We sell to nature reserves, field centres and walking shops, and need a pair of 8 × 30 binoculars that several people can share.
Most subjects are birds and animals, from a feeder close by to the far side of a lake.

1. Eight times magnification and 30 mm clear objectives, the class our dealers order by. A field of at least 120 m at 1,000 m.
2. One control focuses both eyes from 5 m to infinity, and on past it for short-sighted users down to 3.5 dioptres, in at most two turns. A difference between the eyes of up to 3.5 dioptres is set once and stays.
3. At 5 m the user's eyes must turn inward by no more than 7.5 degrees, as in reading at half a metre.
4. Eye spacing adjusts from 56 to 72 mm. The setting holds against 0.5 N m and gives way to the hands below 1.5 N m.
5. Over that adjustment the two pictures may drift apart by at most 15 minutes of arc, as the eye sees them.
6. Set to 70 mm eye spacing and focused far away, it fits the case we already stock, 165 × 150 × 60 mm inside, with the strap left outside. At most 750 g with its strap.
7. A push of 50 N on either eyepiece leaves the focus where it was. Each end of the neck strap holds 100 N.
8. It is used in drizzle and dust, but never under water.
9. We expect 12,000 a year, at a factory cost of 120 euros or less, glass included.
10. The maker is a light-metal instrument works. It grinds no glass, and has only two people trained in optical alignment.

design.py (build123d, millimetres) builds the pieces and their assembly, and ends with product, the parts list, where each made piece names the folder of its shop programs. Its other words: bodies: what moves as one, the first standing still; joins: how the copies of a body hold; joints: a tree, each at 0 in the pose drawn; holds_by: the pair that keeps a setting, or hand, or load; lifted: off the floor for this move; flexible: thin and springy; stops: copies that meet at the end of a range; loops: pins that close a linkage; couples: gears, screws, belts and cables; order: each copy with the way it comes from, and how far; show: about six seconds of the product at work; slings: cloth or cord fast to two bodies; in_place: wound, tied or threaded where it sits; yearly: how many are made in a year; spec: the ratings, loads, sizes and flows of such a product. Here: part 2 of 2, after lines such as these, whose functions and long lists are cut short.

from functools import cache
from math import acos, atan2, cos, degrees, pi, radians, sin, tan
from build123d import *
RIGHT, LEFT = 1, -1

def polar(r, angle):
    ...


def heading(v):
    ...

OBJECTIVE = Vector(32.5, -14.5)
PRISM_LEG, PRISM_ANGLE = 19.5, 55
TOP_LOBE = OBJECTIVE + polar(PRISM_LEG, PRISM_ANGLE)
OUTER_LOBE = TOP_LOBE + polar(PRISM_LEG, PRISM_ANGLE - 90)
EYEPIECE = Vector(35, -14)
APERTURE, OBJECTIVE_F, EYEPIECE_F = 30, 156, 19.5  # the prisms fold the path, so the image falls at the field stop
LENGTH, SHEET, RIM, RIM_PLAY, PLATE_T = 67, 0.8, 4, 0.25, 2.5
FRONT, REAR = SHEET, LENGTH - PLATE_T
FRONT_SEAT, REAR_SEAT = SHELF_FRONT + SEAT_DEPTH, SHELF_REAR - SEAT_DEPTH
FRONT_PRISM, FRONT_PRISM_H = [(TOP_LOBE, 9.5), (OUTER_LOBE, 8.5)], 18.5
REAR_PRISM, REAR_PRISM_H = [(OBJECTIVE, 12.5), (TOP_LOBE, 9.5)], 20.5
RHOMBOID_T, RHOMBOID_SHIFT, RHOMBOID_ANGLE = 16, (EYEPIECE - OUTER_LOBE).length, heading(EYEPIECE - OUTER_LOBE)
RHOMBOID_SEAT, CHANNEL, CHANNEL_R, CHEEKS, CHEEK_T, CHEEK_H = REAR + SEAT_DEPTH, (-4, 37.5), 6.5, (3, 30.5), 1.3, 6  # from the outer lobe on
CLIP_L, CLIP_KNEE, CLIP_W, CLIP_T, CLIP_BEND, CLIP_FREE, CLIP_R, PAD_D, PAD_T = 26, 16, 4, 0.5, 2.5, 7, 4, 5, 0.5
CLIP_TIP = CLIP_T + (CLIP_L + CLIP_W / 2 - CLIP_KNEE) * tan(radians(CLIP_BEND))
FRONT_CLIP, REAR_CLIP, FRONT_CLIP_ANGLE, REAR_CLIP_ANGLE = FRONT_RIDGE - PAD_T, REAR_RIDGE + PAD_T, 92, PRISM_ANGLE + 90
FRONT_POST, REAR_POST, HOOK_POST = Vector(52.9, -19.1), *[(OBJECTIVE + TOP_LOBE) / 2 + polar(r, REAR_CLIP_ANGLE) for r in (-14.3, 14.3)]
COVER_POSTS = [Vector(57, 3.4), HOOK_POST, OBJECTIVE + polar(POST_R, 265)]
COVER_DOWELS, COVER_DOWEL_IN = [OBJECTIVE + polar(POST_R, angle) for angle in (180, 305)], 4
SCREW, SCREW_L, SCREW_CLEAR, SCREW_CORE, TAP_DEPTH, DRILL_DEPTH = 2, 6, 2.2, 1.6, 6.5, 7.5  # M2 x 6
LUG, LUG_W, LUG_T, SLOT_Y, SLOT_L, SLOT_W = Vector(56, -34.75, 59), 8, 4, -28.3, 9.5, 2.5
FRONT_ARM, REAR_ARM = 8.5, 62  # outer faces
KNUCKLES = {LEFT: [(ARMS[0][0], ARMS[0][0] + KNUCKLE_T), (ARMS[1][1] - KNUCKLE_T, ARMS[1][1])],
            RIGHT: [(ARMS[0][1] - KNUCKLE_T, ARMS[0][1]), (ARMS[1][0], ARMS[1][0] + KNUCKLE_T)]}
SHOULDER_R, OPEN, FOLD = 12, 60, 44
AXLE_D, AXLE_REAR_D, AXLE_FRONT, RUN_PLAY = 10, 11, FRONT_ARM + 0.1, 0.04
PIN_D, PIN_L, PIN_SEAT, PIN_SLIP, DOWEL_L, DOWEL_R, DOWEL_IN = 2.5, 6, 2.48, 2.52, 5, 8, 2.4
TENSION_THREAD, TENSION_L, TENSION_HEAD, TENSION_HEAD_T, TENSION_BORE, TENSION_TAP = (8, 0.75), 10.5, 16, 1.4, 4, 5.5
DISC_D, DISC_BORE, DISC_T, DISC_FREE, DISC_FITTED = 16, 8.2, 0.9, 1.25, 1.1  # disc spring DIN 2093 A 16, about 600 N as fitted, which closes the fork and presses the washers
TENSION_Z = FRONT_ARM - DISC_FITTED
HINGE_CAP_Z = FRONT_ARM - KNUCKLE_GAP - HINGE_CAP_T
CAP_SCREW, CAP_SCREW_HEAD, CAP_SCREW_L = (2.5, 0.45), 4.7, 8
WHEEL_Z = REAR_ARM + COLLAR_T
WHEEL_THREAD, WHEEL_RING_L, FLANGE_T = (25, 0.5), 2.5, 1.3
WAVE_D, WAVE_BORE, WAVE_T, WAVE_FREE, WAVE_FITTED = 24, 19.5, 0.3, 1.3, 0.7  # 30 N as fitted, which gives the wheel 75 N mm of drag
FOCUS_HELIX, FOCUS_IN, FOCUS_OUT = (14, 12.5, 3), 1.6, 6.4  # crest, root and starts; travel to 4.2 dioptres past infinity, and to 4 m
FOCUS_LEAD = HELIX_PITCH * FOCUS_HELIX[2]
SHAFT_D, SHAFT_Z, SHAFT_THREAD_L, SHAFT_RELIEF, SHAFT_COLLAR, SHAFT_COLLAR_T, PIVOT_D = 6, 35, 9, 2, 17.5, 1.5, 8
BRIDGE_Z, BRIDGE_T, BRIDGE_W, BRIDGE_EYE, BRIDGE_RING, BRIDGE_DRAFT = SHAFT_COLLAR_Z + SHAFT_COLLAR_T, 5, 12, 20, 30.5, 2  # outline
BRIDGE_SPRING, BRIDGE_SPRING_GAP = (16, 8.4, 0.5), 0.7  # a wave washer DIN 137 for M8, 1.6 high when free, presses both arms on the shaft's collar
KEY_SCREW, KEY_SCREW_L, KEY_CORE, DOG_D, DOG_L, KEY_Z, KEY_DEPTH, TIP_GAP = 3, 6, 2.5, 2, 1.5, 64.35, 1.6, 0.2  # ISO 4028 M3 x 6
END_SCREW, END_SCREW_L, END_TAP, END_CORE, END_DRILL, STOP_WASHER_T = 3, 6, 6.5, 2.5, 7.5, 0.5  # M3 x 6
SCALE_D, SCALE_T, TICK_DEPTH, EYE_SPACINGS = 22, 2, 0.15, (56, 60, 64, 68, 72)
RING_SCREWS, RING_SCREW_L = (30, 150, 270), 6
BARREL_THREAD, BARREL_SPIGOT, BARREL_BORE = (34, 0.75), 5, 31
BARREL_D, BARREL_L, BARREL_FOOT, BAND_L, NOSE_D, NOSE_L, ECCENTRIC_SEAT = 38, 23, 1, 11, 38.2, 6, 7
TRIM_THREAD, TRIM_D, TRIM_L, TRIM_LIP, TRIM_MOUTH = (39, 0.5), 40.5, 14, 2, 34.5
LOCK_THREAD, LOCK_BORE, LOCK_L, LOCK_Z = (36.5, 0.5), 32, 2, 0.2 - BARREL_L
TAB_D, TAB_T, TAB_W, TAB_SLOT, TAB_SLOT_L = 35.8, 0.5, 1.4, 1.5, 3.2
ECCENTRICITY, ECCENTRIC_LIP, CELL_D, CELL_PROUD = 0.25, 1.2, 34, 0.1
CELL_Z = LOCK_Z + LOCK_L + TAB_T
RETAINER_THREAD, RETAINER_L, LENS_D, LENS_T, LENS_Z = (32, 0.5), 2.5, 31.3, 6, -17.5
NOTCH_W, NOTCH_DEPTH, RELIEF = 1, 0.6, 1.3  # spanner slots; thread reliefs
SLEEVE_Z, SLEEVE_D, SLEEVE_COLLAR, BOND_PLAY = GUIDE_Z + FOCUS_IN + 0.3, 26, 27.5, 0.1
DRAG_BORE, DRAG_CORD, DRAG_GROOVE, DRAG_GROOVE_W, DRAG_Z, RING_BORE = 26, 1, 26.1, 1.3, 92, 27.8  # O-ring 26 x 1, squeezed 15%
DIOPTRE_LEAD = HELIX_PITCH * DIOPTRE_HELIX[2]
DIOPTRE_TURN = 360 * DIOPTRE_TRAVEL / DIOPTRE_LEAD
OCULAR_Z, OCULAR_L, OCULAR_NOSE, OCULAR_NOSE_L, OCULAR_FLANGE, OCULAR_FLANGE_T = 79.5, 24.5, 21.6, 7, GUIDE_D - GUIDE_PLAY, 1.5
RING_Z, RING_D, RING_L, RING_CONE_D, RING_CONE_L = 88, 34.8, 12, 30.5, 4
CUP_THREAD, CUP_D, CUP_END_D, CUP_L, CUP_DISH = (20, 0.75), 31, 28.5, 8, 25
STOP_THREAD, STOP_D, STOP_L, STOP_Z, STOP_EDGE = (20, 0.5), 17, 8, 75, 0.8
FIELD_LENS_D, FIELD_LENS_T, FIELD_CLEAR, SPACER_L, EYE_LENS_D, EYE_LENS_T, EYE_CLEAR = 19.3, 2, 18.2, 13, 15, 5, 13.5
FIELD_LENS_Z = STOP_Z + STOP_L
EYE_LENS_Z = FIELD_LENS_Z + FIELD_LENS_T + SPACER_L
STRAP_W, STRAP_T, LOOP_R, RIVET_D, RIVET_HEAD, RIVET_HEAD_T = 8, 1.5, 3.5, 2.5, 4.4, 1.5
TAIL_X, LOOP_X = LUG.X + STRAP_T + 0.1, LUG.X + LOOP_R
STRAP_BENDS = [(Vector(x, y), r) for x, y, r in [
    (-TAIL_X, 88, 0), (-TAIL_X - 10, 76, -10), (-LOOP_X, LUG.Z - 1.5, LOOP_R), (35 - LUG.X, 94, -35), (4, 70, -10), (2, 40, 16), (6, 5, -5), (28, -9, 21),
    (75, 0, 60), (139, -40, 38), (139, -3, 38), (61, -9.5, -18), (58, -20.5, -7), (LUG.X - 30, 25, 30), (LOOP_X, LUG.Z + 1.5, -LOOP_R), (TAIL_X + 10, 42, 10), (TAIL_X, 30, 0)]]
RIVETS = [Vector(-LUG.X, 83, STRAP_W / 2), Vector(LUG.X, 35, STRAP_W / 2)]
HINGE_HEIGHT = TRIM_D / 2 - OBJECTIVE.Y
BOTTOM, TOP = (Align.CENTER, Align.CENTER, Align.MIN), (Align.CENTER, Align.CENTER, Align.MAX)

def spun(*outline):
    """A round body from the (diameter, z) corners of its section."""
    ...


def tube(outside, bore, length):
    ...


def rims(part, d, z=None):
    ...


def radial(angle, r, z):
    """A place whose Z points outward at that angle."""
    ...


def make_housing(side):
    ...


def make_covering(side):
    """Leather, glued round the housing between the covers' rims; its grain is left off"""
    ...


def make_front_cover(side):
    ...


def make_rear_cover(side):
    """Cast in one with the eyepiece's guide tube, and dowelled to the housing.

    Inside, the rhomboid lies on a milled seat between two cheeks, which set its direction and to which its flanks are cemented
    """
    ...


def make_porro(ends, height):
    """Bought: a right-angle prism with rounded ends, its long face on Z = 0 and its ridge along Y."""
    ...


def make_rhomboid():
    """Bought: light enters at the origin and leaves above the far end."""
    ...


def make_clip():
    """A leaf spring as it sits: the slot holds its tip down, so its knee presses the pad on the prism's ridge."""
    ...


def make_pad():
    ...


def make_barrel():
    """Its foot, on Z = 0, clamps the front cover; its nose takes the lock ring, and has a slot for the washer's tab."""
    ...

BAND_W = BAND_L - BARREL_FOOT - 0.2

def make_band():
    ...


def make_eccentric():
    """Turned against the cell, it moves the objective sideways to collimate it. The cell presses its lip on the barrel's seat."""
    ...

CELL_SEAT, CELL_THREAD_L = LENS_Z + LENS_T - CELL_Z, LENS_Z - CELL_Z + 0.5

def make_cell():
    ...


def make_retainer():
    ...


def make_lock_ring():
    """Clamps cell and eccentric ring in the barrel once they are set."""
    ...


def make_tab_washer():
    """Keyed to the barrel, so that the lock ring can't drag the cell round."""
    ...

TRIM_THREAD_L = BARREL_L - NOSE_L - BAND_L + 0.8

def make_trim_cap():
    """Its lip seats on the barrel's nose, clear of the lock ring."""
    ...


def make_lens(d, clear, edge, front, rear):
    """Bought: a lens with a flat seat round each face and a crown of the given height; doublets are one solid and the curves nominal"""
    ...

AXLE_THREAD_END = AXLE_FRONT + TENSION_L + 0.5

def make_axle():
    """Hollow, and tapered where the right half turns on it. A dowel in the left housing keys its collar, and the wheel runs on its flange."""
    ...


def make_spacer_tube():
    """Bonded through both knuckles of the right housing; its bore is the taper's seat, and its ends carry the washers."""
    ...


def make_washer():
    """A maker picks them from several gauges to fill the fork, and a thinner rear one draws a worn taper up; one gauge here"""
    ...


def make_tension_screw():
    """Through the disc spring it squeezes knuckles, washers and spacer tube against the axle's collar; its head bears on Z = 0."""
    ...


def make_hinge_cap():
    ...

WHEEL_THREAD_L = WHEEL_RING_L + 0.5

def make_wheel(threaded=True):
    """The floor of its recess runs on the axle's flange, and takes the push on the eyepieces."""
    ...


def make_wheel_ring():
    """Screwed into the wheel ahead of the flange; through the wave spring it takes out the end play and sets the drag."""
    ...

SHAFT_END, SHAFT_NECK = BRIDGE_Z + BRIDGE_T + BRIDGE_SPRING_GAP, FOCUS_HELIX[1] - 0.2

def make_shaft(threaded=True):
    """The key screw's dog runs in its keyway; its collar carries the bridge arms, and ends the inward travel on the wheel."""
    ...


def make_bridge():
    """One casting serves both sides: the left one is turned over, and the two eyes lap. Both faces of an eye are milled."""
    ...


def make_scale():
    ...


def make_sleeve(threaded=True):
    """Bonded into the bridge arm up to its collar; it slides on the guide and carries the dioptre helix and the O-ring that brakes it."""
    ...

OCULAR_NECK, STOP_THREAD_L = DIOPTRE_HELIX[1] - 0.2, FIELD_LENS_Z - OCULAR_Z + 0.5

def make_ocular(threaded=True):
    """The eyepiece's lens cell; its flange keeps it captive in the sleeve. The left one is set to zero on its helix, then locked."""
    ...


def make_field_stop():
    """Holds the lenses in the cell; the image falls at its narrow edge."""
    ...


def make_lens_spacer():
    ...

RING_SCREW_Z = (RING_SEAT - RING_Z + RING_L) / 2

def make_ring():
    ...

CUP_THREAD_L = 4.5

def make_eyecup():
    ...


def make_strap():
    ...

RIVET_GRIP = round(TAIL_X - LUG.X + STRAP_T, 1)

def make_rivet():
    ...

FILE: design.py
def make_screw(d, length, head, height):
    """ISO 7045, with its cross recess."""
    with BuildPart() as screw:
        Cylinder(d / 2, length, align=TOP)
        Cylinder(head / 2, height, align=BOTTOM)
        fillet(rims(screw, head, height), height / 2)
        with Locations(Pos(Z=height), Pos(Z=height) * Rot(Z=90)):
            Box(d, d / 4, height / 2, align=TOP, mode=Mode.SUBTRACT)
    return screw.part

def make_cap_screw():
    """ISO 2010: slotted, with a raised countersunk head whose rim is on Z = 0."""
    d, head = CAP_SCREW[0], CAP_SCREW_HEAD
    with BuildPart() as screw:
        with BuildSketch(Plane.XZ):
            with BuildLine():
                Polyline((head / 2, 0), (head / 2, -0.2), (d / 2, (d - head) / 2 - 0.2), (d / 2, -CAP_SCREW_L), (0, -CAP_SCREW_L), (0, 0.6))
                TangentArc((0, 0.6), (head / 2, 0), tangent=(1, 0))
            make_face()
        revolve(axis=Axis.Z)
        with Locations((0, 0, -0.4)):
            Box(head, 0.6, 1, align=BOTTOM, mode=Mode.SUBTRACT)
    return screw.part


def make_set_screw(d, length, key, dog=0):
    """ISO 4026, or with a dog point ISO 4028."""
    with BuildPart() as screw:
        Cylinder(d / 2, length - dog, align=TOP)
        chamfer(rims(screw, d, dog - length), 0.12 * d)
        if dog:
            Cylinder(DOG_D / 2, length, align=TOP)
        with BuildSketch():
            RegularPolygon(key / 2, 6, major_radius=False)
        extrude(amount=-0.75 * d, mode=Mode.SUBTRACT)
    return screw.part


def make_disc_spring():
    """Drawn at its free height."""
    return spun((DISC_BORE, 0), (DISC_D, DISC_FREE - DISC_T), (DISC_D, DISC_FREE), (DISC_BORE, DISC_T))


def make_wave_spring():
    """Three waves, drawn at their free height about Z = 0."""
    edges = [Edge.make_spline([polar(d / 2, a) + Vector(0, 0, ((WAVE_FREE - WAVE_T) * cos(radians(3 * a)) - WAVE_T) / 2) for a in range(0, 360, 15)], periodic=True)
             for d in (WAVE_BORE, WAVE_D)]
    return Solid.extrude(Face.make_surface_from_curves(*edges), (0, 0, WAVE_T))


def make_o_ring():
    with BuildPart() as ring:
        Torus((DRAG_BORE + DRAG_CORD) / 2, DRAG_CORD / 2)
    return ring.part


def make_dowel(length):
    with BuildPart() as pin:
        Cylinder(PIN_D / 2, length, align=BOTTOM)
        chamfer(rims(pin, PIN_D), 0.25)
    return pin.part


# ---- Places

FRAME = Plane((0, 0, HINGE_HEIGHT), x_dir=(-1, 0, 0), z_dir=(0, 1, 0)).location
SIDES, OVER = (LEFT, RIGHT), Rot(X=180)
STRAP_LIFT, STRAP_REACH = HINGE_HEIGHT + SLOT_Y - STRAP_W / 2, LUG.Z - min(c.Y - abs(r) for c, r in STRAP_BENDS)
STRAP = Pos(0, LUG.Z, STRAP_LIFT) * Rot(X=degrees(atan2(STRAP_LIFT, STRAP_REACH))) * Pos(Y=-LUG.Z)


def at(z, point=Vector(), side=RIGHT, angle=0):
    """A place in one half; angle is measured from the outward direction."""
    return FRAME * Pos(side * point.X, point.Y, z) * Rot(Z=angle if side == RIGHT else 180 - angle)


def both(z, point, turn=Location()):
    return [FRAME * Pos(side * point.X, point.Y, z) * turn for side in SIDES]


CLIPS = [*[at(FRONT_CLIP, FRONT_POST, side, FRONT_CLIP_ANGLE) * OVER for side in SIDES], *[at(REAR_CLIP, REAR_POST, side, REAR_CLIP_ANGLE) for side in SIDES]]

if __name__ == "__main__":
    front_porro, rear_porro, rhomboid = make_porro(FRONT_PRISM, FRONT_PRISM_H), make_porro(REAR_PRISM, REAR_PRISM_H), make_rhomboid()
    clip, pad, drag_ring = make_clip(), make_pad(), make_o_ring()
    barrel, band, eccentric, cell, retainer, trim_cap = make_barrel(), make_band(), make_eccentric(), make_cell(), make_retainer(), make_trim_cap()
    tab_washer, lock_ring = make_tab_washer(), make_lock_ring()
    sleeve, ocular, field_stop, lens_spacer = make_sleeve(), make_ocular(), make_field_stop(), make_lens_spacer()
    ring, eyecup, bridge, washer, dowel = make_ring(), make_eyecup(), make_bridge(), make_washer(), make_dowel(PIN_L)
    objective = make_lens(LENS_D, APERTURE, LENS_T, 1.2, 0.4)
    field_lens = make_lens(FIELD_LENS_D, FIELD_CLEAR, FIELD_LENS_T, 0.3, 1.5)
    eye_lens = make_lens(EYE_LENS_D, EYE_CLEAR, EYE_LENS_T, 1.5, 0.3)
    screw, end_screw = make_screw(SCREW, SCREW_L, 4, 1.6), make_screw(END_SCREW, END_SCREW_L, 5.6, 2.4)
    ring_screw, key_screw = make_set_screw(SCREW, RING_SCREW_L, 0.9), make_set_screw(KEY_SCREW, KEY_SCREW_L, 1.5, DOG_L)
    assembly = Compound(children=[
        FRAME * make_housing(LEFT),  # Left housing-1
        FRAME * make_housing(RIGHT),  # Right housing-1
        FRAME * make_covering(LEFT),  # Left covering-1
        FRAME * make_covering(RIGHT),  # Right covering-1
        FRAME * make_front_cover(LEFT),  # Left front cover-1
        FRAME * make_front_cover(RIGHT),  # Right front cover-1
        FRAME * make_rear_cover(LEFT),  # Left rear cover-1
        FRAME * make_rear_cover(RIGHT),  # Right rear cover-1
        *[at(REAR - COVER_DOWEL_IN, point, side) * dowel for side in SIDES for point in COVER_DOWELS],  # Cover dowel
        *[at(LENGTH, point, side) * screw for side in SIDES for point in COVER_POSTS],  # Cover screw

        *[at(FRONT_SEAT, (TOP_LOBE + OUTER_LOBE) / 2, side, PRISM_ANGLE - 90) * OVER * front_porro for side in SIDES],  # Front prism
        *[at(REAR_SEAT, (OBJECTIVE + TOP_LOBE) / 2, side, PRISM_ANGLE) * rear_porro for side in SIDES],  # Rear prism
        *[at(RHOMBOID_SEAT - RHOMBOID_T, OUTER_LOBE, side, RHOMBOID_ANGLE) * rhomboid for side in SIDES],  # Rhomboid prism
        *[place * clip for place in CLIPS],  # Prism clip
        *[place * Pos(CLIP_KNEE, 0, -PAD_T) * pad for place in CLIPS],  # Prism pad
        *[place * Pos(Z=CLIP_T) * screw for place in CLIPS],  # Clip screw
        *[place * barrel for place in both(0, OBJECTIVE)],  # Objective barrel
        *[place * band for place in both(-(BAND_L + BARREL_FOOT + BAND_W) / 2, OBJECTIVE)],  # Barrel covering
        *[place * eccentric for place in both(CELL_Z + CELL_PROUD, OBJECTIVE)],  # Eccentric ring
        *[place * cell for place in both(CELL_Z, OBJECTIVE)],  # Objective cell
        *[place * objective for place in both(LENS_Z, OBJECTIVE)],  # Objective lens
        *[place * retainer for place in both(LENS_Z - RETAINER_L, OBJECTIVE)],  # Retaining ring
        *[place * tab_washer for place in both(CELL_Z - TAB_T, OBJECTIVE)],  # Tab washer
        *[place * lock_ring for place in both(LOCK_Z, OBJECTIVE)],  # Lock ring
        *[place * trim_cap for place in both(-BARREL_L - TRIM_LIP, OBJECTIVE)],  # Trim cap
        FRAME * make_axle(),  # Axle-1
        at(REAR_ARM - DOWEL_IN, Vector(0, -DOWEL_R)) * make_dowel(DOWEL_L),  # Axle dowel-1
        FRAME * make_spacer_tube(),  # Spacer tube-1
        *[at(z) * washer for z in (KNUCKLES[LEFT][0][1], KNUCKLES[RIGHT][1][1])],  # Thrust washer
        at(TENSION_Z) * make_disc_spring(),  # Disc spring-1
        at(TENSION_Z) * make_tension_screw(),  # Tension screw-1
        at(HINGE_CAP_Z) * make_hinge_cap(),  # Hinge cap-1
        at(HINGE_CAP_Z, angle=-25) * OVER * make_cap_screw(),  # Cap screw-1
        at(WHEEL_Z) * make_wheel(),  # Focus wheel-1
        at(WHEEL_Z + WHEEL_RING_L + WAVE_FITTED / 2) * make_wave_spring(),  # Wheel spring-1
        at(WHEEL_Z) * make_wheel_ring(),  # Wheel ring-1
        FRAME * make_shaft(),  # Focus shaft-1
        FRAME * radial(0, SHAFT_D / 2 - KEY_DEPTH + TIP_GAP + KEY_SCREW_L, KEY_Z) * key_screw,  # Key screw-1
        at(SHAFT_Z - STOP_WASHER_T) * tube(7, 3.2, STOP_WASHER_T),  # Stop washer-1
        at(SHAFT_Z - STOP_WASHER_T) * OVER * end_screw,  # Stop screw-1
        at(BRIDGE_Z + BRIDGE_T, side=LEFT, angle=heading(EYEPIECE)) * OVER * bridge,  # Bridge arm-1
        at(BRIDGE_Z, angle=heading(EYEPIECE)) * bridge,  # Bridge arm-2
        at(BRIDGE_Z + BRIDGE_T) * tube(*BRIDGE_SPRING),  # Bridge spring-1
        at(SHAFT_END) * make_scale(),  # Spacing scale-1
        at(SHAFT_END + SCALE_T) * end_screw,  # Scale screw-1
        *[place * sleeve for place in both(SLEEVE_Z, EYEPIECE)],  # Eyepiece sleeve
        *[place * drag_ring for place in both(DRAG_Z, EYEPIECE)],  # Drag ring
        *[place * ocular for place in both(OCULAR_Z, EYEPIECE)],  # Eyepiece cell
        *[place * field_stop for place in both(STOP_Z, EYEPIECE)],  # Field stop
        *[place * field_lens for place in both(FIELD_LENS_Z, EYEPIECE)],  # Field lens
        *[place * lens_spacer for place in both(FIELD_LENS_Z + FIELD_LENS_T, EYEPIECE)],  # Lens spacer
        *[place * eye_lens for place in both(EYE_LENS_Z, EYEPIECE)],  # Eye lens
        *[place * ring for place in both(RING_Z, EYEPIECE)],  # Eyepiece ring
        *[place * radial(a, CUP_THREAD[0] / 2 + RING_SCREW_L, RING_SCREW_Z) * ring_screw for place in both(RING_Z, EYEPIECE) for a in RING_SCREWS],  # Ring screw
        *[place * eyecup for place in both(RING_Z + RING_L, EYEPIECE)],  # Eyecup
        STRAP * make_strap(),  # Strap-1
        *[STRAP * Pos(point) * Rot(Y=-90 if point.X > 0 else 90) * Pos(Z=STRAP_T / 2) * make_rivet() for point in RIVETS[::-1]],  # Strap rivet
    ])

ALONG, HINGE = [0, 1, 0], [0, 0, HINGE_HEIGHT]
FORE, AFT, BESIDE = [0, -1, 0], ALONG, [-1, 0, 0]


def made(folder, material, finish, *threads, **more):
    return {"folder": folder, "material": material, "finish": finish, **({"threads": list(threads)} if threads else {}), **more}


def glass(name):
    return {"bought": name, "material": "glass", "finish": "clear"}


def thread(size, z0, z1, male=False, x=0, y=0):
    return {"male": male, "d": size[0], "pitch": size[1], "from": [x, y, z0], "to": [x, y, z1]}


def put(names, way, travel=30, **more):
    return [{"put": [name], "from": way, "travel": travel, **more} for name in names]


def numbers(name, n, each):
    """The copies of one half, when each half has several."""
    return [f"{name}-{(n - 1) * each + i + 1}" for i in range(each)]


def outward(angle):
    return [-cos(radians(angle)), 0, sin(radians(angle))]


def prism_steps(prism, n, way):
    """A prism is squared and cemented. Clip n goes in tilted, tip first, and is screwed down."""
    clip, pivot = Plane(CLIPS[n - 1]), (CLIPS[n - 1] * Pos(CLIP_L - CLIP_W / 2, 0, CLIP_TIP)).position
    return [*put([prism, f"Prism pad-{n}"], way, 45),
            {"put": [f"Prism clip-{n}"], "turn": {"at": pivot, "axis": clip.y_dir, "angle": 14}, "path": [clip.x_dir * -3, clip.z_dir * 30]},
            *put([f"Clip screw-{n}"], way)]


def half_steps(hand, n):
    """The prisms, covers and objective of half n."""
    return [
        {"put": [f"{hand} housing-1"]}, *put(numbers("Cover dowel", n, len(COVER_DOWELS)), AFT, 10),
        {"put": [f"{hand} covering-1"], "in_place": "wound"},  # coverings are wrapped once round
        *prism_steps(f"Rear prism-{n}", n + 2, AFT), *prism_steps(f"Front prism-{n}", n, FORE), *put([f"{hand} front cover-1"], FORE),
        {"group": f"{hand} cover", "steps": [{"put": [f"{hand} rear cover-1"]}, *put([f"Rhomboid prism-{n}"], FORE)]},
        *put([f"@{hand} cover", *numbers("Cover screw", n, len(COVER_POSTS))], AFT),
        *put([f"Objective barrel-{n}"], FORE), {"put": [f"Barrel covering-{n}"], "in_place": "wound"},
        *put([f"{name}-{n}" for name in ("Eccentric ring", "Objective cell", "Objective lens", "Retaining ring")], FORE)]


def eyepiece_steps(n):
    """An eyepiece is built in its bridge arm, then lowered onto guide and shaft."""
    cell = [{"put": [f"Eyepiece cell-{n}"]}, *put([f"{name}-{n}" for name in ("Eye lens", "Lens spacer", "Field lens", "Field stop")], FORE)]
    arm = [{"put": [f"Bridge arm-{n}"]}, *put([f"Eyepiece sleeve-{n}", f"Drag ring-{n}"], AFT), {"group": f"cell {n}", "steps": cell},
           *put([f"@cell {n}"], FORE, 40, lead=DIOPTRE_LEAD, at=both(OCULAR_Z, EYEPIECE)[n - 1].position), *put([f"Eyepiece ring-{n}"], AFT),
           *[{"put": [name], "from": outward(a), "travel": 12} for name, a in zip(numbers("Ring screw", n, len(RING_SCREWS)), RING_SCREWS)],
           *put([f"Eyecup-{n}"], AFT)]
    return [{"group": f"eyepiece {n}", "steps": arm}, *put([f"@eyepiece {n}"], AFT)]


def ocular_copies(n):
    names = ("Eyepiece cell", "Eye lens", "Lens spacer", "Field lens", "Field stop", "Eyepiece ring", "Eyecup")
    return [f"{name}-{n}" for name in names] + numbers("Ring screw", n, len(RING_SCREWS))


CAST, TURNED, DRAWN, BRASS = "aluminium A380", "aluminium 6061-T6", "aluminium 5052-H32", "brass C360"
ENAMEL, ANODISED, BLACK_HIDE = "black paint", "black anodised", "#1c1c1c leather"
product = {
    "name": "Porro prism binoculars 8 x 30",
    "yearly": 12000,
    "pieces": {
        **{f"{hand} housing": made(f"{hand.lower()}_housing", CAST, ENAMEL, thread(BARREL_THREAD, FRONT, BARREL_SPIGOT + 1, x=side * OBJECTIVE.X, y=OBJECTIVE.Y))
           for hand, side in zip(("Left", "Right"), SIDES)},
        **{f"{hand} covering": made(f"{hand.lower()}_covering", "leather", BLACK_HIDE) for hand in ("Left", "Right")},
        **{f"{hand} {end} cover": made(f"{hand.lower()}_{end}_cover", alloy, ENAMEL) for hand in ("Left", "Right") for end, alloy in (("front", DRAWN), ("rear", CAST))},
        "Prism clip": made("prism_clip", "spring steel", "blackened steel", flexible=True),
        "Prism pad": made("prism_pad", "card", "black card"),
        "Objective barrel": made("objective_barrel", TURNED, ANODISED, thread(BARREL_THREAD, RELIEF, BARREL_SPIGOT, True),
                                 thread(TRIM_THREAD, NOSE_L - BARREL_L, -BAND_L, True), thread(LOCK_THREAD, -BARREL_L, TAB_SLOT_L - BARREL_L)),
        "Barrel covering": made("barrel_covering", "leather", BLACK_HIDE),
        "Eccentric ring": made("eccentric_ring", TURNED, ANODISED),
        "Objective cell": made("objective_cell", TURNED, ANODISED, thread(RETAINER_THREAD, 0, CELL_THREAD_L)),
        "Retaining ring": made("retaining_ring", TURNED, ANODISED, thread(RETAINER_THREAD, 0, RETAINER_L, True)),
        "Tab washer": made("tab_washer", "steel DC01", "blackened steel"),
        "Lock ring": made("lock_ring", TURNED, ANODISED, thread(LOCK_THREAD, 0, LOCK_L, True)),
        "Trim cap": made("trim_cap", TURNED, "gloss black paint", thread(TRIM_THREAD, TRIM_L - TRIM_THREAD_L, TRIM_L)),
        "Axle": made("axle", BRASS, "nickel", thread(TENSION_THREAD, AXLE_FRONT, AXLE_THREAD_END)),
        "Spacer tube": made("spacer_tube", TURNED, ANODISED),
        "Thrust washer": made("thrust_washer", "brass C260", "brass"),
        "Tension screw": made("tension_screw", BRASS, "brass", thread(TENSION_THREAD, DISC_T + RELIEF, TENSION_L, True)),
        "Hinge cap": made("hinge_cap", TURNED, ENAMEL),
        "Focus wheel": made("focus_wheel", TURNED, ANODISED, thread(WHEEL_THREAD, 0, WHEEL_THREAD_L)),
        "Wheel ring": made("wheel_ring", TURNED, ANODISED, thread(WHEEL_THREAD, 0, WHEEL_RING_L, True)),
        "Focus shaft": made("focus_shaft", BRASS, "brass"),
        "Bridge arm": made("bridge_arm", CAST, ENAMEL),
        "Spacing scale": made("spacing_scale", TURNED, ANODISED),
        "Eyepiece sleeve": made("eyepiece_sleeve", TURNED, ANODISED),
        "Eyepiece cell": made("eyepiece_cell", TURNED, ANODISED,
                              thread(CUP_THREAD, RING_Z + RING_L - OCULAR_Z, OCULAR_L, True), thread(STOP_THREAD, 0, STOP_THREAD_L)),
        "Field stop": made("field_stop", TURNED, ANODISED, thread(STOP_THREAD, 0, STOP_L, True)),
        "Lens spacer": made("lens_spacer", TURNED, ANODISED),
        "Eyepiece ring": made("eyepiece_ring", TURNED, ANODISED),
        "Eyecup": made("eyecup", "bakelite", "black plastic", thread(CUP_THREAD, 0, CUP_THREAD_L)),
        "Strap": made("strap", "leather", "brown leather"),
        "Strap rivet": {"bought": f"RIVET {RIVET_D}x{RIVET_GRIP}", "finish": "brass"},
        "Objective lens": glass(f"cemented achromat {LENS_D} mm, f {OBJECTIVE_F}"),
        "Front prism": glass(f"Porro prism {2 * FRONT_PRISM[0][1]:g} mm wide, barium crown"),
        "Rear prism": glass(f"Porro prism {2 * REAR_PRISM[0][1]:g} mm wide, barium crown"),
        "Rhomboid prism": glass(f"rhomboid prism, {RHOMBOID_SHIFT:.1f} mm offset, barium crown"),
        "Field lens": glass(f"field lens {FIELD_LENS_D} mm of a Kellner eyepiece, f {EYEPIECE_F}"),
        "Eye lens": glass(f"eye doublet {EYE_LENS_D} mm of a Kellner eyepiece, f {EYEPIECE_F}"),
        "Cap screw": {"bought": "ISO 2010 slotted raised countersunk screw M2.5 x 8", "material": "brass", "finish": "chrome",
                      "threads": [thread(CAP_SCREW, -1.3, -CAP_SCREW_L, True)]},
        **{name: {"bought": f"ISO7045 M{SCREW}x{SCREW_L}"} for name in ("Cover screw", "Clip screw")},
        **{name: {"bought": f"ISO7045 M{END_SCREW}x{END_SCREW_L}"} for name in ("Stop screw", "Scale screw")},
        **{name: {"bought": f"ISO2338 {PIN_D}x{length}"} for name, length in (("Axle dowel", DOWEL_L), ("Cover dowel", PIN_L))},
        "Disc spring": {"bought": f"disc spring DIN 2093 A {DISC_D}", "material": "spring steel", "finish": "blackened steel", "flexible": True},
        "Drag ring": {"bought": f"ORING {DRAG_BORE}x{DRAG_CORD}", "material": "rubber NBR"},
        "Stop washer": {"bought": f"ISO7089 M{END_SCREW}"},
        "Wheel spring": {"bought": f"wave spring washer {WAVE_BORE} x {WAVE_D} x {WAVE_T}", "material": "spring steel", "finish": "blackened steel", "flexible": True},
        "Bridge spring": {"bought": f"DIN137 M{PIVOT_D}"},
        "Key screw": {"bought": f"ISO 4028 dog point set screw M{KEY_SCREW} x {KEY_SCREW_L}", "material": "steel", "finish": "blackened steel",
                      "threads": [thread((KEY_SCREW, KEY_SCREW - KEY_CORE), 0, DOG_L - KEY_SCREW_L, True)]},
        "Ring screw": {"bought": f"ISO4026 M{SCREW}x{RING_SCREW_L}"},
    },
    "bodies": {
        "left half": ["Left housing-1"],
        "right half": ["Right housing-1", "Right covering-1", "Right front cover-1", "Right rear cover-1", "Spacer tube-1",
                       *numbers("Cover screw", 2, len(COVER_POSTS)), *numbers("Cover dowel", 2, len(COVER_DOWELS)),
                       *[f"{name}-{n}" for name in ("Prism clip", "Prism pad", "Clip screw") for n in (2, 4)],
                       *[f"{name}-2" for name in ("Front prism", "Rear prism", "Rhomboid prism", "Objective barrel", "Barrel covering", "Eccentric ring",
                                                  "Objective cell", "Objective lens", "Retaining ring", "Tab washer", "Lock ring", "Trim cap")]],
        "wheel": ["Focus wheel-1", "Wheel ring-1"],
        # The left arm pivots on the shaft like the right one, but its guide keeps it still
        "bridge": ["Focus shaft-1", "Stop washer-1", "Stop screw-1", "Bridge spring-1", "Spacing scale-1", "Scale screw-1",
                   "Bridge arm-1", "Eyepiece sleeve-1", "Drag ring-1", *ocular_copies(1)],
        "right arm": ["Bridge arm-2", "Eyepiece sleeve-2", "Drag ring-2"],
        "right ocular": ocular_copies(2),
    },
    "joins": [
        ["Left covering-1", "Left housing-1", "glue"], ["Right covering-1", "Right housing-1", "glue"],
        *[[f"{prism} prism-{n}", f"{hand} {seat}-1", "glue"] for n, hand in enumerate(("Left", "Right"), 1)
          for prism, seat in (("Front", "housing"), ("Rear", "housing"), ("Rhomboid", "rear cover"))],
        *[[dowel, f"{hand} housing-1", "press"] for n, hand in enumerate(("Left", "Right"), 1) for dowel in numbers("Cover dowel", n, len(COVER_DOWELS))],
        *[[f"Barrel covering-{n}", f"Objective barrel-{n}", "glue"] for n in (1, 2)],
        *[[f"Prism pad-{n + i}", f"{end} prism-{n}", "glue"] for i, end in ((0, "Front"), (2, "Rear")) for n in (1, 2)],
        *[[f"Eyepiece sleeve-{n}", f"Bridge arm-{n}", "glue"] for n in (1, 2)],
        ["Axle dowel-1", "Left housing-1", "press"], ["Spacer tube-1", "Right housing-1", "glue"],
        # Threads that are set, then locked with lacquer
        ["Eyepiece cell-1", "Eyepiece sleeve-1", "glue"], ["Tension screw-1", "Axle-1", "glue"], ["Key screw-1", "Axle-1", "glue"], ["Wheel ring-1", "Focus wheel-1", "glue"],
    ],

    "joints": [
        {"name": "fold", "type": "hinge", "on": "left half", "moves": "right half", "at": HINGE, "axis": ALONG, "range": [-FOLD, OPEN],
         "holds_by": ["Thrust washer-1", "Right housing-1"], "lifted": True},
        {"name": "wheel", "type": "hinge", "on": "left half", "moves": "wheel", "at": HINGE, "axis": ALONG,
         "range": [-360 * FOCUS_OUT / FOCUS_LEAD, 360 * FOCUS_IN / FOCUS_LEAD], "holds_by": ["Wheel spring-1", "Wheel ring-1"]},
        {"name": "focus", "type": "slide", "on": "left half", "moves": "bridge", "at": HINGE, "axis": ALONG, "range": [-FOCUS_IN, FOCUS_OUT]},
        {"name": "right focus", "type": "slide", "on": "right half", "moves": "right arm", "at": at(BRIDGE_Z, EYEPIECE).position, "axis": ALONG,
         "range": [-FOCUS_IN, FOCUS_OUT]},
        {"name": "dioptre", "type": "screw", "on": "right arm", "moves": "right ocular", "at": at(BRIDGE_Z, EYEPIECE).position, "axis": ALONG,
         "pitch": DIOPTRE_LEAD, "range": [-DIOPTRE_TURN, DIOPTRE_TURN], "holds_by": ["Drag ring-2", "Eyepiece ring-2"]},
    ],
    "loops": [{"between": ["bridge", "right arm"], "at": at(BRIDGE_Z).position, "axis": ALONG}],
    "couples": [{"follows": "focus", "drive": "wheel", "ratio": -FOCUS_LEAD / 360, "starts": FOCUS_HELIX[2], "between": ["Focus shaft-1", "Focus wheel-1"]}],
    "slings": [["Strap-1", "left half", "right half"]],
    "stops": [
        *[{"joint": "fold", "at": end, "between": ["Right housing-1", "Left housing-1"]} for end in (-FOLD, OPEN)],
        {"joint": "focus", "at": -FOCUS_IN, "between": ["Focus shaft-1", "Focus wheel-1"]},
        {"joint": "focus", "at": FOCUS_OUT, "between": ["Stop washer-1", "Axle-1"]},
        {"joint": "dioptre", "at": -DIOPTRE_TURN, "between": ["Eyepiece ring-2", "Eyepiece sleeve-2"]},
        {"joint": "dioptre", "at": DIOPTRE_TURN, "between": ["Eyepiece cell-2", "Eyepiece sleeve-2"]},
    ],
    "order": [
        *half_steps("Left", 1), *put(["Axle dowel-1"], AFT, 10),
        {"group": "right half", "steps": [*half_steps("Right", 2), *put(["Spacer tube-1", "Thrust washer-2"], AFT, 60), *put(["Thrust washer-1"], FORE)]},
        *put(["@right half"], BESIDE),
        {"group": "axle", "steps": [{"put": ["Axle-1"]}, *put(["Focus wheel-1"], AFT), *put(["Wheel spring-1", "Wheel ring-1"], FORE, 70),
                                    *put(["Focus shaft-1"], AFT, 50, lead=FOCUS_LEAD, at=HINGE), *put(["Key screw-1"], BESIDE, 10),
                                    *put(["Stop washer-1", "Stop screw-1"], FORE, 40)]},
        *put(["@axle"], AFT, 80), *put(["Disc spring-1", "Tension screw-1", "Hinge cap-1", "Cap screw-1"], FORE, 40),
        *eyepiece_steps(2), *eyepiece_steps(1), *put(["Bridge spring-1", "Spacing scale-1", "Scale screw-1"], AFT),
        *put([f"{name}-{n}" for name in ("Tab washer", "Lock ring", "Trim cap") for n in (1, 2)], FORE),  # once the eccentrics are set
        {"put": ["Strap-1"], "in_place": "threaded"}, *put(["Strap rivet-1"], [1, 0, 0], 6), *put(["Strap rivet-2"], BESIDE, 6),
    ],
    "spec": {"grams": 640, "work": [{"drive": "wheel", "by": "finger", "out": "focus", "travel": FOCUS_IN + FOCUS_OUT, "newtons": 10}],
             "loads": [{"joint": "fold", "newton_metres": 5}, {"joint": "wheel", "newton_metres": 0.5}, {"on": "Eyecup-2", "newtons": 50, "way": FORE},
                       {"on": "Left housing-1", "newtons": 100, "way": AFT, "at": at(LUG.Z, Vector(LOOP_X - 1, SLOT_Y), LEFT).position}]},
    "show": [{"move": {"fold": -FOLD + 4}, "seconds": 1.2}, {"move": {"fold": 15}, "seconds": 1.2}, {"move": {"wheel": -480}, "seconds": 1.5},
             {"move": {"wheel": 0, "fold": 0}, "seconds": 1.3}, {"move": {"dioptre": DIOPTRE_TURN}, "seconds": 0.8}],
}
